Subject: Robot welding for structural steel shops

We equip mid-sized steelwork shops. Their welders spend whole shifts on long fillets on beams and frames, and good welders are hard to find. We want a gantry robotic welding system: a six-axis welding robot carried over the work. We expect to place 30 a year.

The work is up to 6 m long, 3.5 m wide and 1.2 m high, and it lies on stands. Our customers' floors have two concrete strips at 5,600 mm centres, each 10 m long. The overhead crane leaves 6.4 m of clear height. The complete system may weigh 10.5 t.

The robot needs an ISO 9409-1-50-4-M6 tool flange and must carry 8 kg there. It should weld at 450 A through the shift and follow a joint within 0.5 mm. Between seams it should move at 0.3 m/s or more, both along and across the cell. Wire comes in 250 kg drums, and a spare drum should ride along. Supply is 400 V three-phase from a 63 A socket, 40 kW at most.

The halls are dusty, and there is spatter everywhere. Somebody will climb up for service, so a rung must take 1,500 N and a handrail 450 N.

The builder is a structural steel fabricator with a small machine shop. Its saw stops at 6 m, and it can't mill anything longer than 2.5 m. Works cost should stay under EUR 180,000, so please keep outside machining of large weldments out of it.

**Design reasoning**

## What the cell asks for

The torch must reach every side of a 6 × 3.5 × 1.2 m frame. Three linear axes carry the arm there, and the arm only has to orient the torch and reach round corners. I set the strokes at 7.0 m along, 4.0 m across and 1.5 m vertically.

The load cases are braking the gantry, the arm stretched out with 8 kg, a full wire drum on each leg, and a person on the ladder or against the rail. Link masses below are estimates, to be checked by weighing.

## Bringing one arm to a 6 m frame

| Layout | At the brief's limits | Result |
|---|---|---|
| Arm on a floor track beside the work | 1.92 m reach against 3.5 m width: needs a second arm and welding set | Too dear |
| Fixed gantry, work moves through | 6 m of work moving 6 m needs 12 m; the strips have 10 m | Too long |
| Travelling gantry, arm hung from a lift column | 7.0 m stroke + 1.7 m foot = 8.7 m of track | Chosen |

A one-piece column rises to 2,700 + 2,820 + 220 = 5,740 mm. That fits below the crane, so a telescopic mast with its extra joint isn't needed. The shoulder moves between 975 and 2,475 mm above the floor.

## A beam that must not twist

Carriage, column and arm weigh about 680 kg and hang about 850 mm ahead of the beam's centre: 680 × 9.81 × 0.85 = 5.7 kN m of torsion. The same plates in an open section would twist about 0.08 rad at midspan. Closed into a box of 1,100 × 460 mm, they twist well under 0.001 rad.

The beam has 10 mm flanges and 12 mm webs. It sags about 0.12 mm as the carriage crosses the middle (6.7 kN on 5.6 m, I = 1.0 × 10⁹ mm⁴). Doubling the plates of beam and legs would add more than 2 t and break the mass limit.

## Straight rails on frames that fit no mill

Beds, beam and column are all too long to mill. Sending them out would cost what the brief tells us to save. Instead the seats for profile rails and racks are loose bars, at most 2,420 mm long. They are milled, all but one with a locating shoulder, lined up on a straight edge, bedded in epoxy and screwed through.

On the floor I use a 24 kg/m crane rail with 200 mm wheels instead of profile rails. It needs no milled seat and stands up to spatter. Slotted clamps let it be set to gauge. Each bed is made of two 4,400 mm lengths because of the saw.

A front wheel carries about 30 kN under braking. It turns on two 6210 bearings, each with a static rating of about 23 kN. Eccentric side rollers guide both feet, and claws under the rail head stop the gantry from lifting.

## Driving nine axes

A 7 m ball screw of 40 mm would whirl near 100 rpm, about 65 mm/s at 40 mm lead. Rack and pinion has no such limit: 2,000 rpm through 20:1 on a 72 mm pinion gives 377 mm/s.

| Axis | Needs | Has, continuous |
|---|---|---|
| Travel | 5,850 kg × 1 m/s² = 5.9 kN | 2 × 4.9 kN |
| Cross | 680 kg × 3 m/s² = 2.0 kN | 3.7 kN |
| Lift | 500 kg × 9.81 = 4.9 kN; 177 N m at the pinion | 8.8 kN; reducer 320 N m |
| Swing | Vertical axis, acceleration only | 800 N m |
| Shoulder | About 745 N m, arm level | 800 N m; reducer 1,000 N m |
| Elbow | About 245 N m | 320 N m |
| Roll | 26 N m, wrist bent square | 48 N m |
| Bend | 26 N m, load centre 150 mm beyond the flange | 34 N m |
| Turn | 8 N m, load 100 mm off axis | 16 N m |

The travel motors could peak at 11 kN a side. The gantry tips at 5,850 × 9.81 × 0.535 / 2.245 = 13.7 kN in total, so the amplifiers are limited to 6 kN a side.

Swing, shoulder and elbow use cycloidal reducers. Roll, bend and turn use strain wave units. Those for roll and turn are hollow, so the torch cable runs inside forearm and wrist.

## What each family is made of

| Pieces | Material | Process and what it asks |
|---|---|---|
| Beds, feet, legs, beam | S355 | Laser or saw, then weld; flat plates with access openings |
| Rail and rack seats | S355 flat | Milled; under 2.5 m |
| Wheels; axles, spacers | 42CrMo4; C45 | Turned |
| Arm base, turret | Cast iron | Sand-cast, milled |
| Upper arm, elbow housing, forearm | A356 | Sand-cast; 2° draft, 3 mm stock on machined faces |
| Wrist housing, roll plate | 6061-T6 | Milled, turned |
| Carriage housing; outer sheets of cabinet and console | DC01 | Laser, press brake |
| Guardrail, ladder | S235 tube, posts S355 | Sawn, bent, welded |
| Arm covers, guide tubes | PA12 | Powder-printed; 30 sets don't repay moulds |

An upper arm cut from solid would start as a 56 kg block (968 × 228 × 94 mm). At 30 a year a sand pattern is the cheaper way.

Racks, rails, reducers, motors, welding set, torch, ladder gate and controls are bought, except for one small board that shares out the stop signals.

## Wire, current and hoses

Each leg carries one drum; the right one is the spare. Welding current returns through its own 120 mm² lead from an insulated socket, so it crosses no wheel bearing and stays off the protective earth.

Supply lines run through a floor drag chain with a 150 mm bend radius, five times the 30 mm mains cable. The cross chain bends at 100 mm, five times its 20 mm lines. An arched conduit follows the lift. Pleated bellows keep spatter off the cross rails.

## Building and servicing it

1. Level and anchor the beds, set the rails to gauge, fit the racks.
2. Set the feet on the rails, then the legs. Dowels locate them, in holes reamed at the trial assembly.
3. Lift on the beam, screw the carriage to its rail blocks from the front, then run the column in from below.
4. Build the arm on the bench and bolt it under the column.
5. Fit housing, bellows and deck, then cabinet, welding set, guardrail, ladder with its gate, drums and console; pull the cables.

Before the arm comes off for service, the motor harness is unplugged at the column foot, and the weld line and wire liner are released at the feeder and drawn back. The cabinet's back panel lifts out through the roof.

## Check against the brief

| Target | Verdict |
|---|---|
| Work 6 × 3.5 × 1.2 m | Met for room: strokes 7.0 and 4.0 m; 5.03 m clear between drum shelves; raised turret clears 2.3 m. Access to every seam to be tested |
| Strips 5,600 apart, 10 m long | Met: 8.88 m over the sole plates |
| 6.4 m clear height | Met: 5.74 m, column fully up |
| 10.5 t | 9.3 t estimated; to be weighed |
| 8 kg on the ISO flange | Flange met: four M6 on 50 mm, 31.5 mm pilot. Torque not shown: the shoulder margin is only 7%, on estimated masses; the links must be weighed and the sum redone before release; to be tested |
| 450 A through the shift | To be tested: source rated 500 A at 100% duty and torch 550 A, but the return lead's heating in its chain and the 1.2 mm wire at this current are unproven; if they fail, a thicker lead and 1.6 mm wire must come in |
| 0.5 mm at the joint | To be tested; a seam camera corrects the path |
| 0.3 m/s along and across | Met: 0.37 m/s |
| 250 kg drums, one spare | Met: 260 kg × 9.81 × 0.3 m puts 2.8 kN on each upper M10 bolt of a shelf, 49 MPa; even grade 4.6 yields only at 240 |
| Dust and spatter | Missed: bellows guard the cross rails, but with the column down 1.35 m of the lift rails hangs below the housing, and the travel racks lie open. Both need covers |
| 400 V, 63 A, 40 kW | 40 kW estimated, so no margin; the inlet carries 43.6 kVA. Loads that run at once must be added up, and the drives held back under the arc if they pass 40 kW; to be tested |
| Rung 1,500 N | Met: 180 N m on a 25 × 2 tube, about 151 MPa in S235 |
| Handrail 450 N | Met at the post: 450 N × 1.13 m, about 146 MPa in S355; the rail's 2.0 m span sees 65 MPa in S235 |
| Under EUR 180,000 | Not costed; the parts list must be priced first. Served by the crane rail, loose seats, single arm and printed covers |

Weak spots still open:

- The gantry gives about 1 mm sideways for 3.5 kN (estimate), so 0.6 mm at the cross axis's 2.0 kN. Acceleration within a seam must be capped to stay inside 0.5 mm.
- The wire liner bends at 150 mm in leg and beam, but at 110 mm in the cross chain and about 70 mm on the arm. Feeding must be tried there. The 20 mm weld line bends as tightly on the arm, and at 62 mm at the column foot. Both are below five diameters, so these bends must be opened to at least 100 mm.
- Past 133° of shoulder angle the wrist can reach the carriage housing, and only the controller prevents it. A hard stop at the shoulder must do so, and isn't in the model yet.

Where someone could fall or be hit by a dropped tool, I accept none. Three details of deck and ladder follow from that:

- The toe boards stand 100 + 4 = 104 mm above the beam. At 100 mm they would reach only 96 mm above the deck plates. The cabinet door still clears them by 3 mm.
- The ladder climbs 3,664 mm from floor to deck in 13 even steps of 282 mm. Twelve would be 305 mm each, and ISO 14122-4 allows 300 mm at most.
- A self-closing gate shuts the guardrail where the ladder arrives; without it, 480 mm would stand open at the deck's edge. It swings over the deck only, as a plate on the far post stops it.

Five more I don't accept either. The model that follows still has them, and they must change before the gantry is released for building:

- The ladder's cage ends 178 mm above the deck, so nothing stands behind a climber on the top rung. Its hoops and bars must rise to the handrail, at 4,820 mm.
- Inside, the cage is 495 mm wide and 535 mm deep from the rungs, and ISO 14122-4 asks 650 to 800 mm. It needs larger hoops.
- Between the beam's end and the top rung 177 mm stand open, enough for a foot to slip through. A plate 110 mm wide, level with the deck, must narrow that to 67 mm.
- Between knee rail and handrail 4,780 - 4,195 = 585 mm stand open, and ISO 14122-3 allows 500 mm at most. A second rail at 4,490 mm must halve the gap.
- The deck's ladder end has no toe boards. They must stand on both sides of the gate.

design.py (build123d, millimetres) builds the pieces and their assembly, and ends with product, the parts list, where each made piece names the folder of its shop programs. Its other words: bodies: what moves as one, the first standing still; joins: how the copies of a body hold; joints: a tree, each at 0 in the pose drawn; stops: copies that meet at the end of a range; couples: gears, screws, belts and cables; cables: drawn only; order: each copy with the way it comes from, and how far; show: about six seconds of the product at work; stands: false if it is held, hung or bolted down; mounted: what a wall, door or bench holds; slings: cloth or cord fast to two bodies; yearly: how many are made in a year; spec: the ratings, loads, sizes and flows of such a product; turn: leaves its place by turning; drives: what moves each axis; tools: tool points with their payload; tolerances: datums, sizes and fits that matter, by piece. Part 1 of 7:

FILE: design.py
"""Travelling portal gantry with a lift column and an inverted six-axis welding arm."""

import math
from bisect import bisect
from collections import namedtuple
from contextlib import contextmanager
from functools import cache
from itertools import accumulate

from build123d import *


UP, DOWN, RIGHT, LEFT, BACK, FRONT = (0, 0, 1), (0, 0, -1), (1, 0, 0), (-1, 0, 0), (0, 1, 0), (0, -1, 0)
BOTH = (-1, 1)
STANDING, HANGING = (Align.CENTER, Align.CENTER, Align.MIN), (Align.CENTER, Align.CENTER, Align.MAX)
CUT = Mode.SUBTRACT
PITCH = {3: 0.5, 4: 0.7, 5: 0.8, 6: 1, 8: 1.25, 10: 1.5, 12: 1.75, 16: 2, 20: 2.5}  # ISO 261 coarse
CLEAR = {3: 3.4, 4: 4.5, 5: 5.5, 6: 6.6, 8: 9, 10: 11, 12: 13.5, 16: 17.5, 20: 22}  # ISO 273 medium


def grid(us, vs):
    return [(u, v) for u in us for v in vs]


def corners(u, v, about=(0, 0)):
    return grid((about[0] - u, about[0] + u), (about[1] - v, about[1] + v))


def ring(d, count, start=0, about=(0, 0)):
    turns = [math.radians(start + 360 * k / count) for k in range(count)]
    return [(about[0] + d / 2 * math.cos(a), about[1] + d / 2 * math.sin(a)) for a in turns]


def row(count, pitch, middle=0):
    return [middle + (k - (count - 1) / 2) * pitch for k in range(count)]


def moved(spots, by):
    return [(by[0] + u, by[1] + v) for u, v in spots]


def xy(spots, z):
    return [(u, v, z) for u, v in spots]


def xz(spots, y):
    return [(u, y, v) for u, v in spots]


def yz(spots, x):
    return [(x, u, v) for u, v in spots]


TRAVEL, CARRIAGE_X, CROSS_HALF, LIFT = (-2200, 4800), -80, 2000, (-1280, 220)
SHOULDER_ANGLE, ELBOW_ANGLE, WRIST_ANGLE = 2, -2, 60

# Racks, pinions and planetary reducers of the three linear axes
MODULE, PINION_TEETH, PINION_W, BACKLASH = 3, 24, 31, 0.15
PINION_R = MODULE * PINION_TEETH / 2
RACK_SIZE, RACK_HOLE, RACK_SCREW_PITCH = 29, -14, 125  # square section; screw line, from the pitch line
RACK_BACK = MODULE - RACK_SIZE - RACK_HOLE  # from the screw line
GEARBOX_D, GEARBOX_L, GEARBOX_PILOT, GEARBOX_SHAFT, GEARBOX_REACH = 120, 120, 90, 32, 70
GEARBOX_PCD, ANGLE_HEAD_Z, ANGLE_HEAD_X = 108, 150, 90
BUFFER_D, BUFFER_L, BUFFER_STUD, LUG_T, CROSS_STOP_L = 50, 40, 18, 40, 80
BUFFER_REACH = LUG_T / 2 + BUFFER_L
ABSORBER_D, ABSORBER_L, ABSORBER_ROD, ABSORBER_Y, ABSORBER_LUG_T, ABSORBER_DROP = 25, 130, 50, 75, 25, 30  # M25 x 1.5; two take the portal's 390 J
ABSORBER_REACH, TRACK_STOP_L = ABSORBER_Y + ABSORBER_L / 2 + ABSORBER_ROD, 120

# Tracks
GAUGE, TRACK_START, RIB_PITCH = 5600, -3100, 880
BED_L = 4400  # two lengths a track, as the saw ends at 6,000
SOLE_L, SOLE_W, SOLE_T, ANCHOR_X = 320, 120, 20, 130
JACK_SCREWS = grid((-ANCHOR_X, ANCHOR_X), [38])  # the bed is levelled on these and grouted
BED_W, BED_FLANGE_T, WEB_H, WEB_T, LEDGE = 200, 25, 200, 12, 40
BED_TOP = SOLE_T + 2 * BED_FLANGE_T + WEB_H
RIB_YS = [20, *row(9, RIB_PITCH, BED_L), 2 * BED_L - 20]
RAIL_H, RAIL_FOOT, RAIL_HEAD, RAIL_WEB, RAIL_TOE, RAIL_NECK, RAIL_CHIN = 107, 92, 51, 11, 10, 73, 80  # light crane rail, 24 kg/m
CLAMP_X, CLAMP_L, CLAMP_W, CLAMP_H, CLAMP_NOSE = 70, 62, 60, 24, 38
CLAMP_SLIDE, CLAMP_WASHER_T = 4, 3  # the clamps' slots let the rail be set straight and to gauge
CLAMP_SPOTS = grid((-CLAMP_X, CLAMP_X), [40, *row(4, RIB_PITCH, BED_L / 2), BED_L - 40])
CREEP_SCREW = (-38, BED_L / 2)  # through the rail's foot into each length of the bed
# Beds, beam and column fit no mill. The seats of their racks and rails are milled loose, each with its shoulder, lined up on a straight edge
# and bedded in epoxy, whose film isn't drawn; the screws pass through them into the frame
Seat = namedtuple("Seat", "length back front shoulder high stock pitch")  # edges and shoulder from the screw line; heights of the seat and of the bar
RACK_BAR_X, RACK_BAR = -125, Seat(1875, -15, 10, RACK_BACK, 60, 65, RACK_SCREW_PITCH)
TRAVEL_RACK_TEETH, TRAVEL_RACK_YS = 796, row(60, RACK_SCREW_PITCH)
TRAVEL_PINION_X, TRAVEL_BUFFER_X = RACK_BAR_X - RACK_HOLE + PINION_R, -165

# Feet: heights from the top of the sole
FOOT_Z, FOOT_L, FOOT_SOLE_T, FOOT_SIDE_T, FOOT_NOSE_H, FOOT_H, FOOT_COVER_T = 400, 1700, 15, 12, 280, 530, 3
LEG_W, LEG_D, LEG_T, LEG_FLANGE_T, LEG_HEAD_T, KNEE = 380, 1100, 10, 20, 25, 330
WHEEL_D, WHEEL_W, WHEEL_Y, AXLE_D, AXLE_END_D, AXLE_L = 200, 80, 740, 50, 45, 170
WHEEL_Z = BED_TOP + RAIL_H + WHEEL_D / 2 - FOOT_Z
WHEEL_BEARING, SPACER_W = (50, 90, 20), 5  # 6210-2RS
AXLE_BLOCK_T, AXLE_BLOCK_W, AXLE_BLOCK_H, AXLE_BOLT_Y = 40, 130, 115, 45
AXLE_BLOCK_X = WHEEL_W / 2 + SPACER_W + AXLE_BLOCK_T / 2
AXLE_BOLTS = [spot for s in BOTH for spot in corners(AXLE_BLOCK_X, AXLE_BOLT_Y, (0, s * WHEEL_Y))]
ROLLER_D, ROLLER_COLLAR, ROLLER_SPACER_T = 52, 24, 8  # KRE52 cam follower: its eccentric sets side play and pinion mesh by 1 each way
ROLLER_SPOTS = corners((RAIL_HEAD + ROLLER_D) / 2 + 0.05, 590)
CLAW_Y, CLAW_T, CLAW_HALF, CLAW_SCREW_X, CLAW_GAP = 820, 25, 70, 56, 1
NIPPLE_AT, GREASE_WAY = (420, 90), (TRAVEL_PINION_X - PINION_R, 75)  # on the foot's outer side; its line ends over the rack's teeth
TRAVEL_SWITCHES = grid([TRAVEL_BUFFER_X], row(2, 2 * (ABSORBER_REACH + 60)))  # they trip 60 ahead of the absorbers
FOOT_COVER_SCREWS = grid([s * (LEG_W - FOOT_SIDE_T) / 2 for s in BOTH], (25, FOOT_NOSE_H - 50))
SUPPLY_HOLE, ENTRY_WINDOW, ENTRY_T, ENTRY_SCREWS = (330, 160), (90, 40, 8), 17, grid((-60, 60), [0])
SUPPLY_LINES = {"gas": (-39, 8), "mains": (-18, 30), "stop": (3.5, 9), "data": (14, 8), "work": (32, 22)}  # place in the cable entries and diameter

# Drag chains: section, width over the end brackets, cheek, crossbar, bend radius; places of the fixed end, the moving end and the bend
# Every line in them is of a chain grade that bends at five diameters.
Chain = namedtuple("Chain", "w h end_w cheek bar r fixed moving bend")
TRAVEL_CHAIN = Chain(120, 50, 128, 8, 6, 150, 1790, 490, 3000)
CROSS_CHAIN = Chain(70, 40, 70, 6, 4, 100, 230, CARRIAGE_X + 230, 1280)
CHAIN_END_L, CHAIN_SCREWS, CHAIN_EAR_Z = 60, (15, 45), -16
TROUGH_X, TROUGH_START, TROUGH_L, TROUGH_H, TROUGH_T, TIE_W, TIE_T, TOW_ARM_T = -320, -1000, 2170, 105, 3, 60, 6, 6

# Legs: heights from the top of the lower flange, +x outward
BEAM_Z, BEAM_H, BEAM_L, BEAM_T, BEAM_WEB_T, DIAPHRAGM_T = 3200, 460, 5980, 10, 12, 8
LEG_Z = FOOT_Z + FOOT_H + 2 * LEG_FLANGE_T
LEG_H = BEAM_Z - LEG_HEAD_T - LEG_Z
LEG_WAY, LEG_DIAPHRAGM_ZS = (280, 890), (230, 1000, LEG_H - KNEE - 30)
LEG_FOOT_BOLTS, LEG_FOOT_DOWELS = grid((-115, 115), row(4, 260)), grid([0], (-420, 420))
LEG_HEAD_BOLTS = grid(row(5, 135, -170), (-495, 495)) + grid([-440], (-165, 165))
LEG_HEAD_DOWELS = grid([-200], (-130, 130))
KNEE_L = KNEE * math.sqrt(2) - LEG_T
KNEE_SLOTS, KNEE_SLOT = grid([240], (-190, 190)), (280, 110)
HEAD_SLOTS = [((35, LEG_H - 175), 225, 115), ((-200, LEG_H - 125), 115, 85)]
HAND_HOLE_Z, HAND_HOLE = 480, (360, 200)
HAND_SCREWS = corners(120, 170)

# Beam
BEAM_TOP, BEAM_MID, BEAM_FACE = BEAM_Z + BEAM_H, BEAM_Z + BEAM_H / 2, -LEG_D / 2
BEAM_SLOT_XS, BEAM_SLOT, BEAM_VENT_Y, BEAM_VENT_D = row(11, 380), (250, 300), 320, 150
DIAPHRAGM_XS = [s * x for s in BOTH for x in (160, 950, 1710, 2160)]
BEAM_WAY, EDGE_STRIP_T = (860, 260, 80), 3
BEAM_BOLTS = [(s * (GAUGE / 2 + x), y) for s in BOTH for x, y in LEG_HEAD_BOLTS]
BEAM_DOWELS = [(s * (GAUGE / 2 + x), y) for s in BOTH for x, y in LEG_HEAD_DOWELS]
GUIDE_W, GUIDE_H, GUIDE_PITCH, BLOCK_H, BLOCK_HOLES = 34, 29, 80, 48, corners(31, 41)  # size 35 profile rail and flanged block, ISO 12090-1
CROSS_RAIL_Z, CROSS_RAIL_XS, CROSS_SEAT = 190, row(56, GUIDE_PITCH), Seat(2240, -30, 30, -GUIDE_W / 2, 19, 25, GUIDE_PITCH)
CROSS_RACK_Y, CROSS_RACK_TEETH, CROSS_RACK_XS = -492, 446, row(34, RACK_SCREW_PITCH)  # its teeth face away from the deck
CROSS_RACK_SEAT = Seat(2125, -22, 8, RACK_BACK, 11, 15, RACK_SCREW_PITCH)
CROSS_BUFFER_Y, CROSS_BUFFER_Z = -585, 132
CROSS_STOP_D, CROSS_STOP_H, CROSS_STOP_STEP = 60, 40, 15  # the chain passes under the stop, and the upper guide blocks over its step
TRAY_X, TRAY_L, TRAY_W, TRAY_Z, TRAY_T = 140, 2400, 76, BEAM_MID - 134, 2
LOOP_HOLE_X, LOOP_HOLE = 0, (260, 60)
BELLOWS_Y, BELLOWS_BACK, BELLOWS_LOW, BELLOWS_TOP = -680, -510, 3180, 3715
PLEAT_PITCH, PLEAT_DEPTH, PLEAT_T, BELLOWS_PLATE_T, RIVET_NUT_L = 50, 46, 3, 3, 8
BELLOWS_SCREWS = grid([-650], (-CROSS_RAIL_Z, CROSS_RAIL_Z))
GLIDE_Y, GLIDE_W, GLIDE_T, KEEPER, KEEPER_T, KEEPER_Z, STIFFENER_T, STIFFENER_PLAY = -540, 10, 4, 20, 3, BEAM_Z + 9, 2, 1  # guides of the bellows
RACK_GUARD_Y, RACK_GUARD_H, RACK_GUARD_WALL_Y, TOE_PLATE_Y, TOE_PLATE_H, RACK_GUARD_T = -503, 46, -450, -385, 104, 2  # toe plate to ISO 14122-3: 100 above the deck plates
RACK_GUARD_SCREWS = grid(row(4, 600), [-418])
TOE_PLATE_T = 5  # flat bar along the deck's back and left end
SCANNER_AT, SCANNER_SHELF, SCANNER_SHELF_T, SCANNER, SCANNER_SCREWS = (BEAM_L / 2 + 35, -595), (70, 180), 15, (60, 60, 65), grid([8], (-20, 20))
SCANNER_HOLE = (-470, 180)

# Deck, guardrail and ladder
DECK_T, DECK_L, DECK_FRONT, DECK_BACK = 4, 1990, -255, 415
DECK_Z, DECK_XS = BEAM_TOP + DECK_T, row(3, DECK_L + 2)
DECK_SCREWS = grid((-950, 950), (DECK_FRONT + 30, DECK_BACK - 30))
DECK_HOLES = [((525, -130), (300, 100)), ((10, 362), (220, 70))]
POST, BAR, RUNG, TUBE_T = 40, 30, 25, 2  # square tube
POST_XS, POST_YS = [*row(4, 730, -1865), *row(3, 1000, 1230), 2960], (-320, 480)
GUARD_MID_Y, GUARD_TOP, KNEE_RAIL_Z, POST_FOOT_T, POST_BOLT_Y = sum(POST_YS) / 2, 4820, 4180, 10, 42
POST_SPOTS = [spot for spot in grid(POST_XS, POST_YS) if spot != (230, POST_YS[0])] + [(POST_XS[0], GUARD_MID_Y)]
POST_BOLTS = [(x, y + s * POST_BOLT_Y) for x, y in POST_SPOTS for s in BOTH]
LEG_SIDE_X, GRAB_X, LADDER_X, LADDER_W, LADDER_LOW, GRAB_LOW = (GAUGE + LEG_W) / 2, 3025, 3190, 520, 250, 3330
LADDER_YS = row(2, LADDER_W, GUARD_MID_Y)
RUNG_ZS = [DECK_Z * k / 13 - RUNG / 2 for k in range(1, 14)]  # their tops make even steps from floor to deck, ISO 14122-4
HOOP_ZS, CAGE_X, CAGE_BAR_X = [*RUNG_ZS[7:12], 3830], 3490, 3440
TAB_T, TAB_DROP = 6, 40
GATE_H, GATE_PLATE_T, GATE_LEAF_T = 760, 10, 6
GATE_X, GATE_Z, GATE_SCREW_ZS = GRAB_X - POST / 2 - GATE_PLATE_T, GUARD_TOP - GATE_H, row(3, 320, GATE_H / 2)

# Drum shelves and wire boosters
SHELF, SHELF_Z, SHELF_T, SHELF_BACK_T, SHELF_BACK_H, GUSSET_X = 570, 1150, 15, 10, 190, 90
SHELF_Y = BEAM_FACE - SHELF_BACK_T - SHELF / 2
SHELF_BOLTS = grid((-140, 140), (1010, 1110))
TUB_D, TUB_H, TUB_T, DRUM_AF, DRUM_CORNER, DRUM_H, HOOD_H, HOOD_CAP_H = 545, 185, 3, 400, 75, 750, 110, 100
STRUT_Z, STRUT_TOP, STRUT_ANGLE, STRUT_W, STRUT_D, STRUT_PLATE_T = 2030, 2335, 35, 100, 50, 8
STRUT_BOLTS = grid((-70, 70), (STRUT_Z - 45, STRUT_Z + 45))
BOOSTER_Y, BOOSTER_TILT, BOOSTER_BOLTS = -820, 25, corners(90, 25, (0, 50))
WIRE_HOLE_Z = 2620

# Carriage: heights from the middle of the beam
CARRIAGE_W, CARRIAGE_T, CARRIAGE_BACK, CARRIAGE_LOW, CARRIAGE_TOP = 356, 25, -662, -280, 970
CARRIAGE_FRONT = CARRIAGE_BACK - CARRIAGE_T
HOUSING_FRONT, HOUSING_H, HOUSING_T, HOUSING_SCREW_ZS = -1050, 1070, 2, (470, 620, 760)
HOUSING_HALF = CARRIAGE_W / 2 + HOUSING_T
HOUSING_SEAM = HOUSING_FRONT + 30  # one side is welded on, as the U is too deep for the brake
RISER_L, RISER_W = 120, 100
RISER_T = BEAM_FACE - CROSS_SEAT.high - BLOCK_H - CARRIAGE_BACK
CROSS_BLOCKS = corners(HOUSING_HALF - RISER_L / 2, CROSS_RAIL_Z)
LIFT_RAIL_X, LIFT_BLOCK_ZS, BLOCK_SEAT_W, BLOCK_SEAT_DEPTH = 82, (-60, 520), 120, 1  # the blocks' seats are faced after welding
LIFT_BLOCKS = grid((-LIFT_RAIL_X, LIFT_RAIL_X), LIFT_BLOCK_ZS)
CROSS_BLOCK_SCREWS = [(x + u, z + v) for x, z in CROSS_BLOCKS for u, v in BLOCK_HOLES]
LIFT_BLOCK_SCREWS = [(x + v, z + u) for x, z in LIFT_BLOCKS for u, v in BLOCK_HOLES]
MOTOR_SHELF_Z, MOTOR_SHELF_T, CROSS_PINION_Y = BEAM_H / 2 + CROSS_RACK_SEAT.high + GEARBOX_REACH, 15, CROSS_RACK_Y - PINION_R
MOTOR_SHELF_EDGE = 66  # 122 from the guard posts, where ISO 13854 asks 120 for a foot
LIFT_RACK_X, LIFT_PINION_Z, LIFT_BUFFER = 20, 750, (-135, -790, 350)
LIFT_PINION = (LIFT_RACK_X - PINION_R, LIFT_PINION_Z)
CROSS_SWITCHES, LIFT_SWITCHES = grid((-90, 90), [CROSS_BUFFER_Z - 20]), grid([LIFT_BUFFER[0]], row(2, 170, LIFT_BUFFER[2]))
SWITCH_SCREWS = [(-13, -13), (13, 13)]
SENSOR_BOX, SENSOR_HOLE = (LIFT_BUFFER[0], 50), (LIFT_BUFFER[0], 115)
LUBRICATOR_AT, LUBRICATOR_SCREWS = (-70, 930), grid((-52, 52), [0])
CABLE_NOTCH_ZS = (60, 320, 860)
CONDUIT_X, CONDUIT_YS, CONDUIT_D, CONDUIT_SHELF_Z, CONDUIT_SHELF_T, GLAND_SCREWS = 235, (-1280, -600), 80, 325, 10, corners(43, 43)
GLAND_BALL_D, GLAND_BALL_Z, GLAND_BORE = 100, 40, 70

# Column: heights from the underside of the adapter
COLUMN_Y, COLUMN_Z, COLUMN, COLUMN_T, COLUMN_H, COLUMN_CAP_T = -850, 2700, 200, 10, 2820, 6
ADAPTER, ADAPTER_T, BASE_BOLTS, BASE_DOWELS = 350, 25, corners(150, 150), [(-160, 120), (160, -120)]
LIFT_SEAT_Z, LIFT_SEAT_L, LIFT_SEAT_T, LIFT_SEAT_XS = 380, 2420, 16, [(40, 100), (-100, -10)]
LIFT_SHOULDER, LIFT_SHOULDER_H = (GUIDE_W / 2 - LIFT_RAIL_X, MODULE - RACK_SIZE - LIFT_RACK_X), 4  # one rib lines up the leading rail and the rack
LIFT_RAIL_MID, LIFT_RAIL_L, LIFT_RAIL_ZS = 1500, 2240, row(28, GUIDE_PITCH)
LIFT_RACK_MID, LIFT_RACK_TEETH, LIFT_RACK_ZS = 2010, 168, row(13, RACK_SCREW_PITCH)
LIFT_SEAT_SCREWS = moved(grid((-LIFT_RAIL_X, LIFT_RAIL_X), LIFT_RAIL_ZS), (0, LIFT_RAIL_MID - LIFT_SEAT_Z)) + moved(grid([RACK_HOLE], LIFT_RACK_ZS), (-LIFT_RACK_X, LIFT_RACK_MID - LIFT_SEAT_Z))
COLUMN_STRIP_W, COLUMN_STRIP_T = 80, 8
DOG_H, DOG_W, DOG_SCREWS = 80, 60, corners(20, 25, (40, 0))
DOG_ZS = [BEAM_MID + LIFT_BUFFER[2] - COLUMN_Z - end - s * (BUFFER_REACH + DOG_H / 2) for s, end in zip(BOTH, LIFT)]
CAMERA_SHELF_Z, CAMERA_SHELF_T, CAMERA_AT, CAMERA = 200, 8, (-70, -190), (300, 110, 75)
CAMERA_SCREWS = corners(60, 30, CAMERA_AT)
LENS_D, LENS_PITCH = 50, 110  # the harness and the liner pass between two lenses
HARNESS_D, WELD_LINE_D, TORCH_CABLE_D, LINER_D, LINER_R, GROMMET_HOLE = 20, 20, 18, 8, 150, 25
COLUMN_ENTRY_Z, COLUMN_ENTRY_SCREWS, HARNESS_PLUG_L = 80, corners(65, 35), 50
COLUMN_WAY_D, PLUG_WAY_D, PLUG_INSERT_D = 32, 40, 38
COLUMN_WAYS = {"liner": (-42, LINER_D), "weld": (42, WELD_LINE_D)}  # the harness is plugged in between them

# Servo motors: flange, pilot, bolt circle, screw, shaft, its length and bore, body, lengths of stator, brake and encoder
Servo = namedtuple("Servo", "flange pilot pcd screw shaft reach bore body stator brake encoder")
TRAVEL_SERVO = Servo(130, 110, 145, 8, 22, 55, 0, 126, 140, 50, 30)
CROSS_SERVO = Servo(130, 110, 145, 8, 22, 55, 0, 126, 120, 45, 30)
LIFT_SERVO = Servo(130, 110, 145, 8, 22, 55, 0, 126, 165, 50, 30)
ARM_SERVO = Servo(130, 110, 145, 8, 19, 40, 0, 126, 105, 33, 24)
ELBOW_SERVO = Servo(80, 70, 90, 5, 19, 35, 0, 78, 95, 30, 22)
ROLL_SERVO = Servo(100, 60, 88, 5, 42, 40, 36, 78, 60, 22, 14)
BEND_SERVO = Servo(60, 50, 70, 4, 12, 30, 0, 58, 60, 24, 16)
TURN_SERVO = Servo(110, 80, 100, 4, 33, 21, 27, 76, 26, 12, 10)  # flat, so that the torch cable has room to bend behind it
SHAFT_FLAT = 0.5  # under the set screw of a shaft without a key
GUIDE_TUBE_GAP, GUIDE_TUBE_T, GUIDE_TUBE_EAR_T, GUIDE_TUBE_PLAY = 1, 1.5, 3, 0.3  # tubes that stand still in the hollow rotors

# Reducers of the arm. Case, its bolt circle, screw and count, barrel, spigot depth, flange, height; hub, its bore, bolt circle, screw, count and dowel
Reducer = namedtuple("Reducer", "d pcd screw count barrel spigot flange high hub bore hub_pcd hub_screw hub_count pin")
Pin = namedtuple("Pin", "d length at")
SWING_GEAR = Reducer(250, 233, 10, 14, 210, 15, 25, 55, 176, 60, 130, 12, 8, Pin(8, 20, (65, 0)))
SHOULDER_GEAR = Reducer(208, 192, 8, 16, 172, 15, 22, 55, 150, 32, 110, 12, 12, Pin(8, 20, (40, 0)))
ELBOW_GEAR = Reducer(159, 147, 6, 16, 132, 12, 20, 50, 114, 32, 80, 10, 10, Pin(8, 20, (28, 0)))
ROLL_GEAR = Reducer(142, 130, 5, 12, 118, 4, 16, 44, 100, 54, 88, 5, 12, Pin(6, 12, (44, 0)))
BEND_GEAR = Reducer(90, 80, 4, 12, 70, 0, 10, 28, 58, 30, 44, 5, 6, Pin(4, 10, (0, 22)))
TURN_GEAR = Reducer(110, 100, 4, 12, 88, 0, 10, 34, 76, 42, 50, 6, 4, Pin(6, 12, (25, 0)))  # bolt circle and pin of ISO 9409-1-50-4-M6
TOOL_REGISTER, TOOL_PILOT, TOOL_PILOT_DEPTH = 63, 31.5, 6  # ISO 9409-1-50-4-M6: h8 and H7
HUB_PROUD, ROLL_HUB_SEAT, BEND_HUB_SEAT, ROLL_HUB_COUNTERBORE = 4, 3, 2, 9  # hub above its case; depths of the pilots in forearm and wrist
HUB_SEAL, HUB_DISC_T = 36, 4  # O-ring in the faces of the shoulder and elbow hubs; steel discs under their screws
# Zero of each arm joint: a 4 mm gauge drops into two notches, or a pin into two reamed holes
ZERO_NOTCH, SWING_ZERO, BEND_ZERO = 4, Pin(8, 10, (108, -108)), Pin(6, 8, (36, 0))
# Grease inlet and outlet of each cycloidal reducer, tapped M8 x 1 for DIN 906 plugs
Port = namedtuple("Port", "at way depth")
PLUG_D, PLUG_PITCH, PLUG_L, PORT_TAP, PORT_SKIN = 8, 1, 8, 12, 6

# Arm: z away from the column, x forward
SHOULDER_X, SHOULDER_Z, UPPER_ARM_L, ELBOW_OFFSET, FOREARM_L = 150, 445, 790, 160, 970
BASE_FLANGE, BASE_FLANGE_T, BASE_H, BASE_SEAT_Z, BASE_FLOOR_T, BASE_WALL = 360, 22, 155, 135, 20, 12
BASE_FACE_D = SWING_GEAR.barrel + 10  # milled, as the reducer's case turns close to it
BASE_BOX_X, BASE_BOX_W, BASE_BOX_H = 177, 150, 120  # flat-faced rib on the back of the base
TURRET_SEAT_Z = BASE_SEAT_Z + SWING_GEAR.high
TURRET_RIM_Z, TURRET_RIM_D, TURRET_D, GEAR_ROOM_Z, SWING_MOTOR_X, SWING_MOTOR_Z = 160, 340, 372, 224, -87, 266
SHOULDER_MOTOR_Y, SHOULDER_SEAT_Y, SHOULDER_BOSS_D = 20, 55, 216
TURRET_ROWS = [(226, -5, 140, -80, 70, 3, 0), (275, 0, 185, -82, 64, 3, 0), (350, 20, 240, -72, 52, 3.5, 0), (430, 32, 266, -62, 48, 4, 0), (563, 32, 268, -60, 46, 4, 0)]
TURRET_ROOM = [(258, 32, 150, -62, 16, 3, 0), (300, 32, 188, -64, 16, 3, 0), (350, 36, 222, -59, 16, 3.5, 0), (430, 47, 251, -50, 16, 4, 0), (548, 47, 253, -48, 16, 4, 0)]
HOOD_SCREWS, HOOD_TAB_T, HOOD_Z, MOTOR_PAD_HALF = grid((-110, -70), (-90, 90)), 8, 246, 72
CENTRE_BEARING, SKIRT_BORE, SWING_HUB_D = (60, 78, 10), 280, 32  # 6812; hub of the swing pinion
CENTRE_SEAL, HARNESS_BORE, CENTRE_TUBE_END, TUBE_BOSS_Z = (50, 65, 8), 44, 254, 250  # shaft seal on the centre tube, DIN 3760
CENTRE_FLANGE_D, CENTRE_FLANGE_T, CENTRE_SPIGOT_L, CENTRE_TUBE_SCREWS = 88, 4, 8, ring(78, 4, 45)
CENTRE_SEAL_Z = GEAR_ROOM_Z + CENTRE_BEARING[2] + 1
TUBE_WAY_L, CABLE_WAY_D, CABLE_WAY_L = 70, 50, 160  # beyond the centre tube the cables' way goes on until it runs out of the turret's back
STOCK, PILOT_PLAY = 3, 0.15  # on cast faces that are machined; on large pilots
BEARING_FIT, JOURNAL_PLAY = 0.015, 0.015  # the ring that turns under its load is pressed, the other slides into place
SEAL_CORD, SEAL_W, SEAL_H = 2, 2.7, 1.6  # O-ring under the flange of a motor that closes a grease room, and its recess
# Holes for the screws of the machining fixtures
BASE_TIES, DISC_TIES = ring(BASE_FACE_D + 20, 6), corners(40, 142)
HUB_Y, UPPER_ARM_Y, UPPER_ARM_HALF, HUB_WALL = SHOULDER_SEAT_Y + SHOULDER_GEAR.high, 154, 47, 16
UPPER_ARM_ROWS = [(-98, -98, 98, -43, 43, 5, 0), (20, -102, 94, -43, 43, 5, 0), (160, -126, 28, -44, 44, 4, 0), (340, -130, 0, -44, 44, 3.5, 0),
                  (520, -106, 16, -42, 42, 3.5, 0), (680, -80, 56, -42, 42, 4, 0), (775, -79, 79, -43, 43, 5, 0), (870, -80, 80, -43, 43, 5, 0)]
UPPER_ARM_HUBS = [(0, 170, 136, SHOULDER_GEAR), (UPPER_ARM_L, 134, 102, ELBOW_GEAR)]  # place, boss, opening, reducer
UPPER_ARM_PORTS, PORT, ARM_WALL = [(-58, 200), (-24, 620)], (110, 50), 8
UPPER_ARM_TIES = [(x, z + s * 30) for x, z in UPPER_ARM_PORTS for s in BOTH]
ARM_COVER_AT, ARM_COVER, ARM_COVER_T = (-62, 355), (60, 150), 6
ARM_WINDOW, ARM_COVER_SCREWS = (90, 34), corners(16, 64)  # the harness is tied through this window
ELBOW_SEAT_Y, ELBOW_MOTOR_Y, ELBOW_CAP_Y, ELBOW_FACE_X, ELBOW_NOSE_D, ELBOW_BORE = HUB_Y - ELBOW_GEAR.high, 32, -70, 160, 142, 108
ELBOW_ROWS = [(-88, -88, 88, -64, 54, 5, 0), (10, -88, 90, -64, 54, 5, 0), (70, -80, 108, -65, 58, 5, 0), (130, -70, 134, -66, 66, 4, 0), (175, -62, 138, -66, 66, 4, 0), (226, -58, 138, -66, 66, 4, 0)]
ELBOW_ROOM = [(-79, -79, 79, -56, 26, 5, 0), (10, -79, 81, -56, 26, 5, 0), (70, -71, 98, -57, 28, 5, 0), (130, -61, 124, -58, 57, 4, 0), (175, -54, 129, -58, 58, 4, 0), (218, -50, 129, -58, 58, 4, 0)]
ELBOW_CAP_SCREWS, FEEDER_SCREWS, ELBOW_PORT = ring(124, 4), grid([148], (-22, 22)), (-2, 150)
ELBOW_TIES, ELBOW_PORT_D = ring(44, 3, 90, ELBOW_PORT), 66
ROLL_PLATE_T, ROLL_PLATE_SPIGOT, FEEDER_PAD_Z = 14, 4, 82
SWING_PORTS = [Port((-20, s * 88, 235), UP, 11) for s in BOTH]
SHOULDER_PORTS = [Port((SHOULDER_X + 108 * way[0], 32, SHOULDER_Z + 108 * way[2]), way, 55) for way in (RIGHT, UP)]
ELBOW_PORTS = [Port((82 * way[0], 41, 82 * way[2]), way, 49) for way in (LEFT, DOWN)]
FOREARM_X = ELBOW_FACE_X + ROLL_PLATE_T + ROLL_GEAR.high - ROLL_HUB_SEAT
WRIST_X = FOREARM_L - FOREARM_X
FOREARM_ROWS = [(-3, -57, 57, -57, 57, 2, 0), (50, -57, 57, -57, 57, 2, 0), (200, -52, 52, -52, 52, 2.3, 0), (370, -47, 47, -48, 48, 2.6, 0),
                (480, -54, 54, -68, 68, 4, 0), (600, -56, 56, -70, 70, 5, 0), (740, -56, 56, -70, 70, 5, 0), (WRIST_X + 56, -56, 56, -70, 70, 5, 0)]
FOREARM_ROOM = [(-40, -34, 34, -34, 34, 2, 0), (18, -35, 35, -35, 35, 2, 0), (70, -49, 49, -49, 49, 2, 0), (200, -45, 45, -45, 45, 2.3, 0), (370, -40, 40, -41, 41, 2.6, 0),
                (480, -45, 47, -46, 46, 4, 0), (600, -47, 49, -46, 46, 5, 0), (670, -46, 48, -41, 41, 5, 0)]
CHEEK_IN, CHEEK_OUT, FORK_DEPTH, BELT_CENTRES, PULLEY_D, PULLEY_Y = 44, 58, 100, 195, 27.9, 76  # HTD 3M, 30 teeth, belt 480
BEND_MOTOR_X, MOTOR_WINDOW, MOTOR_PLATE_T, MOTOR_PLATE_SCREWS = WRIST_X - BELT_CENTRES, 68, 6, corners(44, 22)
SIDE_COVER_X, SIDE_COVER_W, COVER_T = 455, 98, 2.5
SIDE_COVER_SCREWS = [(490, 0), (685, -32), (685, 32)]
HATCH_XS, HATCH_Z, HATCH_SCREW_X = (95, 400), 60, 52
WRIST_HALF, WRIST_GAP, WRIST_BACK, WRIST_FACE_X, WRIST_BEARING, TRUNNION_SCREWS = 42, 22, -36, 100, (25, 47, 12), ring(52, 4, 45)  # 6005-2RS
WRIST_SLOT_X, WRIST_WAY_D, WRIST_MOTOR_DEPTH = 28, 55, 52
TORCH_MOUNT_L, TORCH_BODY_L, NECK_D, NECK_STRAIGHT, NECK_R, NECK_ANGLE, NECK_END, NOZZLE_L = 45, 105, 18, 30, 160, 35, 65, 70
TORCH_SPIGOT_D, TORCH_SPIGOT_L, TORCH_KEY_W, TORCH_SCREW_R = 64, 12, 6, 38
FEEDER_AT, FEEDER_TILT = (160, -35), 35

# Deck cabinet, welding set and console
CABINET_AT, CABINET_W, CABINET_D, CABINET_H, SHEET_T, PLATE_T, STRIP_W = (200, -250), 650, 420, 580, 2, 3, 130
CABINET_BOLTS = grid((50, CABINET_W - 50), (40, 170))
Vent = namedtuple("Vent", "at size deep")
OUTLET, FAN = Vent((110, 375), 125, 15), Vent((115, 180), 150, 60)  # the fan keeps the cabinet under filtered air
STRIP_HOLES, DOOR_HOLES = grid([75], (445, 350, 280)), [(165, 330), (380, 400)]
DOOR_OPENING, DOOR_LAP, DOOR_GAP, GASKET_W, GASKET_T = (145, 633, 115, 483), 12, 3, 10, 4.5  # the door swings between toe plate and knee rail
DOOR_FACE, TONGUE_REACH = -DOOR_GAP - SHEET_T, 32
HINGE_ZS, HINGE_SCREW_ZS, HINGE_SCREW_X, HINGE_SCREW_Y = (170, 430), (-18, 18), -30, 26
GLAND_PLATE, GLAND_PLATE_T, GLAND_PLATE_SCREWS = (340, 140, 8), 15, corners(160, 60)
GLAND_WAYS = {"left travel": (-130, 30, 12), "right travel": (-110, 30, 12), "cross": (-90, 30, 10), "lift": (-70, 30, 10), "mains": (-110, -20, SUPPLY_LINES["mains"][1]),
              "welder": (30, 0, 20), "harness": (65, 0, HARNESS_D), "stop": (95, 35, SUPPLY_LINES["stop"][1]), "scanner": (112, 35, 5), "camera": (130, 35, 5),
              "sensors": (130, 15, 5), "data": (130, -5, SUPPLY_LINES["data"][1]), "welder link": (130, -25, 8),
              **{f"switch {k}": (105, y, 4) for k, y in enumerate(row(4, 15, -8))}}  # place and diameter
RESISTOR_AT, RESISTOR, RESISTOR_LEAD, RESISTOR_SCREWS = (350, 290), (300, 100, 40), (230, 290), corners(160, 35)  # outside, on the back wall
LID_SCREWS, LID_BAR_W, FRAME_T = grid((12, CABINET_W - 12), (50, 380)), 20, 6  # the roof is the service lid
PANEL_HOLE = 22.3  # IEC 60947-5-1
BACK_PANEL_Y, PANEL_T, BACK_PANEL_SCREWS = 394, 4, grid((35, CABINET_W - 35), row(3, 260, CABINET_H / 2))
Gear = namedtuple("Gear", "w d h spots")  # switchgear on the back panel
AXIS_DRIVE, ARM_DRIVE = Gear(65, 180, 190, grid(row(4, 72, 190), [430])), Gear(240, 190, 190, [(470, 430)])
CONTACTOR, POWER_SUPPLY, CONTROLLER = Gear(55, 110, 90, grid((85, 150), [170])), Gear(60, 125, 125, [(220, 170)]), Gear(130, 170, 160, [(535, 170)])
BREAKER, EARTH_BAR = Gear(54, 75, 80, grid(row(3, 60, 355), [100])), Gear(120, 30, 40, [(120, 65)])
SAFETY = Gear(60, 120, 100, [(435, 235)])
CABINET_EARTH, CONSOLE_EARTH, DOOR_EARTH, LUG_EYE_T = (120, 280), (60, 380), (150, 450), 2
SWITCH_BLOCK = (70, 80, 60)
BOARD_AT, BOARD_W, BOARD_H, BOARD_T, BOARD_HOLES, STANDOFF_H = (330, 235), 140, 100, 1.6, grid(row(3, 64), (-44, 44)), 10
WELDER_AT, WELDER_W, WELDER_D, COOLER_H, SOURCE_H = (10, -240), 300, 540, 190, 410
WELDER_BOLTS = grid((-165, 165), (80, 500))
CONSOLE_AT, CONSOLE_W, CONSOLE_D, CONSOLE_LOW, CONSOLE_H = (-4020, -2300), 580, 450, 40, 1425
CONSOLE_FRONT = [(0, CONSOLE_LOW), (0, 790), (-180, 935), (-180, 1025)]
CONSOLE_TOP = [(-180, 1025), (20, 1060), (200, CONSOLE_H), (CONSOLE_D, CONSOLE_H)]
CONSOLE_FEET, CONSOLE_SWITCH = grid((-240, 240), (35, 415)), (230, 850)
CONSOLE_DOOR_SCREWS = grid((-270, 270), (100, 730, 1360))
INLET_AT, INLET_D, SERVICE_SOCKETS, ENTRY_AT = (150, 330), 80, grid((40, -20, -80), [330]), (150, 130)
WORK_SOCKET_M, WORK_SOCKET_HOLE, WORK_CONTACT_D, WORK_CONTACT_ZS = 32, 32.3, 20, (-30, 14)  # insulated from the earthed door
SCREEN, SCREEN_UP, SCREEN_SCREWS, BUTTON_UP, BUTTON_XS = (480, 290), 245, corners(228, 100), 50, row(5, 80)


# ---------------------------------------------------------------- features that many pieces share

def at(point, way=UP, x=None):
    return Location(Plane(origin=point, x_dir=x or (BACK if abs(way[0]) == 1 else RIGHT), z_dir=way))


def block(x0, x1, y0, y1, z0, z1, mode=Mode.ADD):
    with Locations(((x0 + x1) / 2, (y0 + y1) / 2, (z0 + z1) / 2)):
        Box(abs(x1 - x0), abs(y1 - y0), abs(z1 - z0), mode=mode)


def bosses(points, way, d, high):
    with Locations(*[at(p, way) for p in points]):
        Cylinder(d / 2, high, align=STANDING)


def holes(points, way, d, depth):
    """Holes in a face that looks along way."""
    with Locations(*[at(p, way) for p in points]):
        Cylinder(d / 2, depth, align=HANGING, mode=CUT)


def blind_taps(points, way, m, depth):
    """Blind threads, with three pitches of core hole below them."""
    holes(points, way, m, depth)
    holes(points, way, m - PITCH[m], depth + 3 * PITCH[m])


def seat(point, way, d, depth, lead=0.8):
    """A pilot bore with its lead-in."""
    holes([point], way, d, depth)
    with Locations(at(point, way)):
        Cone(d / 2, d / 2 + lead, lead, align=HANGING, mode=CUT)


def dowel_hole(point, way, d, depth):
    """A blind reamed hole for this much of a pin."""
    holes([point], way, d, depth + 1)
    holes([point], way, d - 0.3, depth + 2)


def grease_ports(ports):
    for port in ports:
        outside = [tuple(Vector(port.at) + Vector(port.way) * PORT_SKIN)]
        holes(outside, port.way, PLUG_D, PORT_SKIN + PORT_TAP)
        holes(outside, port.way, PLUG_D - PLUG_PITCH, PORT_SKIN + port.depth)


def rect(u0, u1, v0, v1, r=0, mode=Mode.ADD):
    with Locations(((u0 + u1) / 2, (v0 + v1) / 2)):
        RectangleRounded(u1 - u0, v1 - v0, r, mode=mode) if r else Rectangle(u1 - u0, v1 - v0, mode=mode)


def outline(*points, mode=Mode.ADD):
    turn = sum(a[0] * b[1] - a[1] * b[0] for a, b in zip(points, points[1:] + points[:1]))
    Polygon(*(points if turn > 0 else points[::-1]), align=None, mode=mode)


def mirrored(*half):
    return [*half, *[(-u, v) for u, v in reversed(half)]]


def pierce(spots, d):
    with Locations(*spots):
        Circle(d / 2, mode=CUT)


def windows(spots, w, h, r):
    with Locations(*spots):
        RectangleRounded(w, h, r, mode=CUT)


def slots(spots, long, wide, turn=0):
    with Locations(*spots):
        SlotOverall(long, wide, rotation=turn, mode=CUT)


def turned(*profile):
    """A solid of revolution about z through (radius, z)."""
    with BuildPart() as p:
        with BuildSketch(Plane.XZ):
            outline(*profile)
        revolve(axis=Axis.Z)
    return p.part


def sleeve(bore, d, z0, z1):
    return turned((bore / 2, z0), (d / 2, z0), (d / 2, z1), (bore / 2, z1))


def tube(w, length, h=None, wall=TUBE_T, mitres=(0, 0)):
    """Hollow section along z; a mitre leans an end about y."""
    with BuildPart() as p:
        with BuildSketch(Plane.XY.offset(-w)):
            RectangleRounded(w, h or w, 2 * wall)
            RectangleRounded(w - 2 * wall, (h or w) - 2 * wall, wall, mode=CUT)
        extrude(amount=length + 2 * w)
        for z, mitre, keep in zip((0, length), mitres, (Keep.TOP, Keep.BOTTOM)):
            split(bisect_by=Plane((0, 0, z), z_dir=(-math.tan(math.radians(mitre)), 0, 1)), keep=keep)
    return p.part


def beside(path, gap):
    """The path moved to its left."""
    ways = [(Vector(b) - Vector(a)).normalized() for a, b in zip(path, path[1:])]
    lefts = [Vector(-w.Y, w.X) for w in ways]
    shifted = [Vector(p) + (a + b) * (gap / (1 + a.dot(b))) for p, a, b in zip(path, lefts[:1] + lefts, lefts + lefts[-1:])]
    return [(p.X, p.Y) for p in shifted]


Fold = namedtuple("Fold", "path t width")  # the sheet lies to the left of the path; inside radius = thickness


def folded(fold):
    """A sheet that is bent along z, from z = 0 to its width."""
    with BuildPart() as p:
        with BuildSketch() as s:
            far = beside(fold.path, fold.t)
            outline(*fold.path, *far[::-1])
            for a, b, c, d in zip(fold.path, fold.path[1:], fold.path[2:], far[1:]):
                left_turn = (Vector(b) - Vector(a)).cross(Vector(c) - Vector(b)).Z > 0
                for corner, outside in ((b, left_turn), (d, not left_turn)):
                    fillet(s.vertices().sort_by_distance((*corner, 0))[0], fold.t * (1 + outside))
        extrude(amount=fold.width)
    return p.part


def section(x, y0, y1, z0, z1, n, mid, slope, side):
    """The outline across X at x: y0 to y1 wide at height mid, z0 to z1 high. n: 2 an ellipse, 3 full, 6 nearly square; (above, below) if they differ. Both halves lean in from mid by slope, the draft."""
    y, half, edges = (y0 + y1) / 2, (y1 - y0) / 2, []
    for high, power in zip((z1 - mid, z0 - mid), n if isinstance(n, tuple) else (n, n)):
        if abs(high) < 1e-6:
            edges.append(Edge.make_line((x, y1, mid), (x, y0, mid)))
            continue
        lean = min(slope * abs(high), 0.6 * half)
        turns = [k * math.pi / 400 for k in range(401)]
        rise = [abs(math.sin(t)) ** (2 / power) if 0 < k < 400 else 0 for k, t in enumerate(turns)]
        fine = [Vector(x, y + (half - lean * r) * math.copysign(abs(math.cos(t)) ** (2 / power), math.cos(t)), mid + high * r) for t, r in zip(turns, rise)]
        run = [0, *accumulate((b - a).length for a, b in zip(fine, fine[1:]))]
        spots = [(bisect(run, s := run[-1] * k / 12) - 1, s) for k in range(1, 12)]
        points = [fine[0], *(fine[i] + (fine[i + 1] - fine[i]) * ((s - run[i]) / (run[i + 1] - run[i])) for i, s in spots), fine[-1]]
        ways = [Vector(0, -lean, way * high).normalized() * (run[-1] / 12) for way in (1, -1)]
        edges.append(Edge.make_spline(points, ways, parameters=list(range(13)), scale=False))
    return Wire([edges[side < 0], Edge.make_line((x, y0, mid), (x, y1, mid))] if side else edges)


def rounded(s, depth, how):
    """Rows that close the end s over depth: a "dome", a barrel about "y" or "z" (which narrows at its tip, for draft), or "flat" with an edge of that radius."""
    x, y0, y1, z0, z1, n, mid = s
    y, out = (y0 + y1) / 2, []
    for f in (0.12, 0.2, 0.3, 0.4, 0.5, 0.6, 0.7, 0.8, 0.87, 0.93, 0.97, 0.99, 1):
        fy, fz = {"dome": (f, f), "y": (1, f), "z": (f, 1 - (1 - f) ** 4 * 1.3), "flat": (1, 1)}[how]
        edge = abs(depth) * (1 - f) * (how == "flat")
        out.append((x + depth * (1 - math.sqrt(1 - f * f)), y + (y0 - y) * fy + edge, y + (y1 - y) * fy - edge, mid + (z0 - mid) * fz + edge, mid + (z1 - mid) * fz - edge, n, mid))
    return out


def even(rows):
    """Rows at even steps, on curves that pass through the given ones and never overshoot them: a loft through uneven sections bulges."""
    flat = [(*r[:5], *(r[5] if isinstance(r[5], tuple) else (r[5], r[5])), r[6]) for r in rows]
    steps = [math.hypot(b[0] - a[0], max(abs(v - u) for u, v in zip(a[1:5], b[1:5]))) for a, b in zip(flat, flat[1:])]
    rates = [[(v - u) / h for u, v in zip(a, b)] for a, b, h in zip(flat, flat[1:], steps)]
    slopes = [rates[0], *([2 * p * q / (p + q) if p * q > 0 else 0 for p, q in zip(a, b)] for a, b in zip(rates, rates[1:])), rates[-1]]
    out, count = [], min(max(round(sum(steps) / 15), 20), 40)
    for i in range(count):
        s, k = i * sum(steps) / (count - 1), 0
        while k < len(steps) - 1 and s > steps[k]:
            s, k = s - steps[k], k + 1
        t, h = s / steps[k], steps[k]
        r = [(1 + 2 * t) * (1 - t) ** 2 * a + t * (1 - t) ** 2 * h * p + t * t * (3 - 2 * t) * b + t * t * (t - 1) * h * q for a, b, p, q in zip(flat[k], flat[k + 1], slopes[k], slopes[k + 1])]
        out.append((*r[:5], (r[5], r[6]), r[7]))
    return out


def laid(rows, wall, start, end, past):
    rows = [(*r[:5], r[5] if len(r) > 5 else 2.5, r[6] if len(r) > 6 else (r[3] + r[4]) / 2) for r in rows]
    if wall:
        slope = lambda k, i: (rows[min(k + 1, len(rows) - 1)][i] - rows[max(k - 1, 0)][i]) / (rows[min(k + 1, len(rows) - 1)][0] - rows[max(k - 1, 0)][0])
        rows = [(r[0], *(r[i] + wall * math.hypot(1, slope(k, i)) * (1 if i % 2 else -1) for i in range(1, 5)), *r[5:]) for k, r in enumerate(rows)]
    for way, how in ((1, start), (-1, end)):
        first, rest = (rows[0], rows[1:]) if way > 0 else (rows[-1], rows[-2::-1])
        first = (first[0] + way * (wall if how else -past * bool(wall)), *first[1:])
        rows = ((rounded(first, way * max(how[0] - wall, 1), how[1]) if how else [first]) + rest)[::way]
    return even(rows)


def body(rows, wall=0.0, start=None, end=None, side=0, past=1.0, draft=1.5, at=Plane.XY):
    """A smooth solid along X through rows (x, y0, y1, z0, z1, n, mid); n and mid may be left off; mid = z0 (a flat bottom) is for solid bodies with square or dome ends only.
    start, end: (depth, "dome", "y", "z" or "flat") closes that end inside the first or last x, round or with an edge radius, and the next row lies further in than depth; None cuts it square and leaves it open.
    With wall: the room inside, which runs past an open end. side: 1 or -1 gives only what lies above or below mid; a room then reaches 1 past it, so that a half shell is the one less the other. at: where X, Y and Z lie."""
    rows = [(*r[:6], r[6] - side * bool(wall)) for r in laid(rows, wall, start, end, past)]
    near = [(rows[max(k - 1, 0)], rows[min(k + 1, len(rows) - 1)]) for k in range(len(rows))]
    steep = [min(math.hypot(1, max(abs(b[1] - a[1]), abs(b[2] - a[2])) / (b[0] - a[0])), 4) for a, b in near]
    return Solid.make_loft([at * section(*r, math.tan(math.radians(draft)) * s, side) for r, s in zip(rows, steep)])


# ---------------------------------------------------------------- tracks

def make_sole_plate():
    with BuildPart() as p:
        with BuildSketch():
            RectangleRounded(SOLE_L, SOLE_W, 10)
            pierce(grid((-ANCHOR_X, ANCHOR_X), [0]), CLEAR[20])  # for the foundation's M20 anchors
            pierce(JACK_SCREWS, 12)
        extrude(amount=SOLE_T)
    return p.part


def make_bed_flange():
    with BuildPart() as p:
        block(-BED_W / 2, BED_W / 2, 0, BED_L, 0, BED_FLANGE_T)
    return p.part


def make_bed_web():
    with BuildPart() as p:
        block(-WEB_T / 2, WEB_T / 2, 0, BED_L, 0, WEB_H)
    return p.part

def bed_top(rack_middle):
    with BuildPart() as p:
        block(-BED_W / 2 - LEDGE, BED_W / 2, 0, BED_L, 0, BED_FLANGE_T)
        holes(xy(CLAMP_SPOTS, BED_FLANGE_T), UP, 16, BED_FLANGE_T)
        rack_screws = [(RACK_BAR_X, rack_middle + y) for y in TRAVEL_RACK_YS if 0 < rack_middle + y < BED_L]
        holes(xy([CREEP_SCREW, *rack_screws], BED_FLANGE_T), UP, 8, BED_FLANGE_T)
    return p.part


def make_bed_top():
    return bed_top(BED_L)


def make_rear_bed_top():
    return bed_top(0)


def make_bed_rib():
    wide, snipe = (BED_W - WEB_T) / 2, 15
    with BuildPart() as p:
        with BuildSketch():
            outline((snipe, 0), (wide, 0), (wide, WEB_H), (snipe, WEB_H), (0, WEB_H - snipe), (0, snipe))
        extrude(amount=WEB_T / 2, both=True)
    return p.part


def seat_bar(bar):
    """Along y, with its screws on x = 0 and its shoulder behind them."""
    with BuildPart() as p:
        with BuildSketch(Plane.XZ):
            outline((bar.back, 0), (bar.front, 0), (bar.front, bar.high), (bar.shoulder, bar.high), (bar.shoulder, bar.stock), (bar.back, bar.stock))
        extrude(amount=bar.length / 2, both=True)
        holes(xy(grid([0], row(bar.length // bar.pitch, bar.pitch)), bar.high), UP, CLEAR[8], bar.high)
    return p.part


def make_rack_bar():
    return seat_bar(RACK_BAR)


def make_track_stop():
    with BuildPart() as p:
        block(-40, 0, -TRACK_STOP_L / 2, TRACK_STOP_L / 2, -BED_FLANGE_T, 105)
    return p.part


def make_rail_clamp():
    with BuildPart() as p:
        block(-CLAMP_NOSE, CLAMP_L - CLAMP_NOSE, -CLAMP_W / 2, CLAMP_W / 2, 0, CLAMP_H)
        block(-CLAMP_NOSE, RAIL_FOOT / 2 - CLAMP_X, -CLAMP_W / 2, CLAMP_W / 2, 0, RAIL_TOE, CUT)
        with BuildSketch():
            SlotCenterToCenter(2 * CLAMP_SLIDE, CLEAR[16])
        extrude(amount=CLAMP_H, mode=CUT)
    return p.part


def make_clamp_washer():  # ISO 7089
    return sleeve(17, 30, 0, CLAMP_WASHER_T)


def make_crane_rail():
    foot, web, head = RAIL_FOOT / 2, RAIL_WEB / 2, RAIL_HEAD / 2
    with BuildPart() as p:
        with BuildSketch(Plane.XZ) as s:
            outline(*mirrored((foot, 0), (foot, RAIL_TOE), (30, RAIL_TOE), (web, 19), (web, RAIL_NECK), (head, RAIL_CHIN), (head, RAIL_H)))
            fillet(s.vertices().group_by(Axis.Y)[-1], 6)
        extrude(amount=-2 * BED_L)
        holes([(CREEP_SCREW[0], CREEP_SCREW[1] + y, RAIL_TOE) for y in (0, BED_L)], UP, CLEAR[8], RAIL_TOE)
    return p.part


# ---------------------------------------------------------------- drag chains

TROUGH_HALF, TRAVEL_CHAIN_Z, CROSS_CHAIN_Z = TRAVEL_CHAIN.end_w / 2 + TROUGH_T, TIE_T + TROUGH_T, TRAY_Z + TRAY_T
TOW_Z, TOW_Y = TRAVEL_CHAIN_Z + 2 * TRAVEL_CHAIN.r + TRAVEL_CHAIN.h, BEAM_FACE - TRAY_W + TRAY_T
CHAIN_TROUGH = Fold([(-TROUGH_HALF, TROUGH_H), (-TROUGH_HALF, 0), (TROUGH_HALF, 0), (TROUGH_HALF, TROUGH_H)], TROUGH_T, TROUGH_L)
TOW_ARM = Fold([(TROUGH_X - TROUGH_HALF - 5, TOW_Z), (-LEG_W / 2, TOW_Z), (-LEG_W / 2, FOOT_Z + 40)], TOW_ARM_T, CHAIN_END_L)
TOW_BRACKET = Fold([(CROSS_CHAIN.moving - CARRIAGE_X + CHAIN_END_L, TOW_Y), (150, TOW_Y), (150, CARRIAGE_BACK)], PLATE_T, 36)
TRAVEL_CHAIN_FIXED = xz(grid(CHAIN_SCREWS, [TRAVEL_CHAIN.h / 2]), TRAVEL_CHAIN.end_w / 2)
TRAVEL_CHAIN_TOWED = xy(grid(CHAIN_SCREWS, row(2, TRAVEL_CHAIN.end_w - 12)), TRAVEL_CHAIN.h)
CROSS_CHAIN_FIXED = xz(grid(CHAIN_SCREWS, [CROSS_CHAIN.h / 2 - 2]), -CROSS_CHAIN.end_w / 2)
CROSS_CHAIN_TOWED = xz(grid(CHAIN_SCREWS, [BEAM_MID + CHAIN_EAR_Z - CROSS_CHAIN_Z - 2 * CROSS_CHAIN.r]), -CROSS_CHAIN.end_w / 2)


def chain_end(chain):
    """End bracket with the first link, which points along x."""
    with BuildPart() as p:
        with BuildSketch(Plane.XZ):
            rect(0, CHAIN_END_L, 0, chain.h)
            with Locations((CHAIN_END_L, chain.h / 2)):
                Circle(chain.h / 2)
        extrude(amount=chain.w / 2, both=True)
        with Locations(*xy(grid([0], row(2, chain.w)), 0)):
            Box(4 * CHAIN_END_L, 3, 3, rotation=(45, 0, 0), mode=CUT)  # clears the bend of trough or tray
        block(0, CHAIN_END_L, -chain.end_w / 2, chain.end_w / 2, 4, chain.h)
        room = chain.w / 2 - chain.cheek
        block(0, CHAIN_END_L, -room, room, chain.bar, chain.h - chain.bar, CUT)
        block(CHAIN_END_L, CHAIN_END_L + chain.h, -room, room, 0, chain.h, CUT)
    return p.part


def make_travel_chain_end():
    with BuildPart() as p:
        add(chain_end(TRAVEL_CHAIN))
        holes(TRAVEL_CHAIN_FIXED, BACK, 6, 12)
        holes(TRAVEL_CHAIN_TOWED, UP, 6, 12)
    return p.part


def make_cross_chain_end():
    with BuildPart() as p:
        add(chain_end(CROSS_CHAIN))
        holes(CROSS_CHAIN_FIXED, FRONT, 4, CROSS_CHAIN.cheek)
    return p.part


def make_cross_chain_tow_end():
    chain = CROSS_CHAIN
    with BuildPart() as p:
        add(chain_end(chain))
        block(0, CHAIN_END_L, -chain.end_w / 2, chain.cheek - chain.w / 2, CROSS_CHAIN_TOWED[0][2] - TOW_BRACKET.width / 2, chain.h)
        holes(CROSS_CHAIN_TOWED, FRONT, 4, chain.cheek)
    return p.part


def make_chain_trough():
    with BuildPart() as p:
        add(folded(CHAIN_TROUGH))
        holes([(-TROUGH_HALF, TROUGH_T + z, TROUGH_START + 2 * TROUGH_L - TRAVEL_CHAIN.fixed - x) for x, _, z in TRAVEL_CHAIN_FIXED], LEFT, CLEAR[6], TROUGH_T)
    return p.part


def make_trough_tie():
    with BuildPart() as p:
        block(TROUGH_X - TROUGH_HALF - 3, -SOLE_L / 2, -TIE_W / 2, TIE_W / 2, 0, TIE_T)
    return p.part


def make_tow_arm():
    with BuildPart() as p:
        add(folded(TOW_ARM))
        holes([(TROUGH_X + y, TOW_Z, x) for x, y, _ in TRAVEL_CHAIN_TOWED], FRONT, CLEAR[6], TOW_ARM_T)
    return p.part


def make_tow_bracket():
    with BuildPart() as p:
        add(folded(TOW_BRACKET))
        holes([(x + CROSS_CHAIN.moving - CARRIAGE_X, TOW_Y, TOW_BRACKET.width / 2) for x, _, _ in CROSS_CHAIN_TOWED], BACK, CLEAR[4], TOW_BRACKET.t)
    return p.part


# ---------------------------------------------------------------- feet

FOOT_END = [(FOOT_L / 2 - FOOT_COVER_T, 0), (FOOT_L / 2 - FOOT_COVER_T, FOOT_NOSE_H), (LEG_D / 2, FOOT_H)]
FOOT_COVER = Fold([(LEG_D / 2 + 6, FOOT_H - 4), FOOT_END[1], FOOT_END[0]], FOOT_COVER_T, LEG_W)


def make_foot_sole():
    with BuildPart() as p:
        with BuildSketch():
            Rectangle(LEG_W, FOOT_L)
            windows(grid([0], (-WHEEL_Y, WHEEL_Y)), WHEEL_W + 8, 150, 8)
            pierce([(TRAVEL_PINION_X, 0)], GEARBOX_PILOT)
            pierce(ring(GEARBOX_PCD, 4, 45, (TRAVEL_PINION_X, 0)) + [GREASE_WAY], CLEAR[8])
            pierce(AXLE_BOLTS, CLEAR[16])
            pierce(ROLLER_SPOTS, ROLLER_COLLAR)
            pierce(corners(CLAW_SCREW_X, CLAW_Y), CLEAR[12])
            pierce(TRAVEL_SWITCHES, 12)
        extrude(amount=-FOOT_SOLE_T)
    return p.part


def make_foot_side():
    with BuildPart() as p:
        with BuildSketch() as s:
            outline(*mirrored(*FOOT_END))
            fillet(s.vertices().group_by(Axis.Y)[1], 10)
        extrude(amount=FOOT_SIDE_T)
        for s in BOTH:
            blind_taps([(s * FOOT_END[0][0], z, FOOT_SIDE_T / 2) for _, z in FOOT_COVER_SCREWS[:2]], (s, 0, 0), 6, 12)
    return p.part


def make_foot_ladder_side():
    with BuildPart() as p:
        add(make_foot_side())
        holes(xy(grid(LADDER_YS, [z - TAB_DROP - FOOT_Z for z in RUNG_ZS[1:3]]), FOOT_SIDE_T), UP, 10, FOOT_SIDE_T)
        holes(xy([NIPPLE_AT], FOOT_SIDE_T), UP, 6, FOOT_SIDE_T)
    return p.part


def make_foot_supply_side():
    with BuildPart() as p:
        add(make_foot_side())
        with BuildSketch():
            with Locations(SUPPLY_HOLE):
                RectangleRounded(*ENTRY_WINDOW)
        extrude(amount=FOOT_SIDE_T, mode=CUT)
        holes(xy(moved(ENTRY_SCREWS, SUPPLY_HOLE) + [NIPPLE_AT], FOOT_SIDE_T), UP, 6, FOOT_SIDE_T)
    return p.part
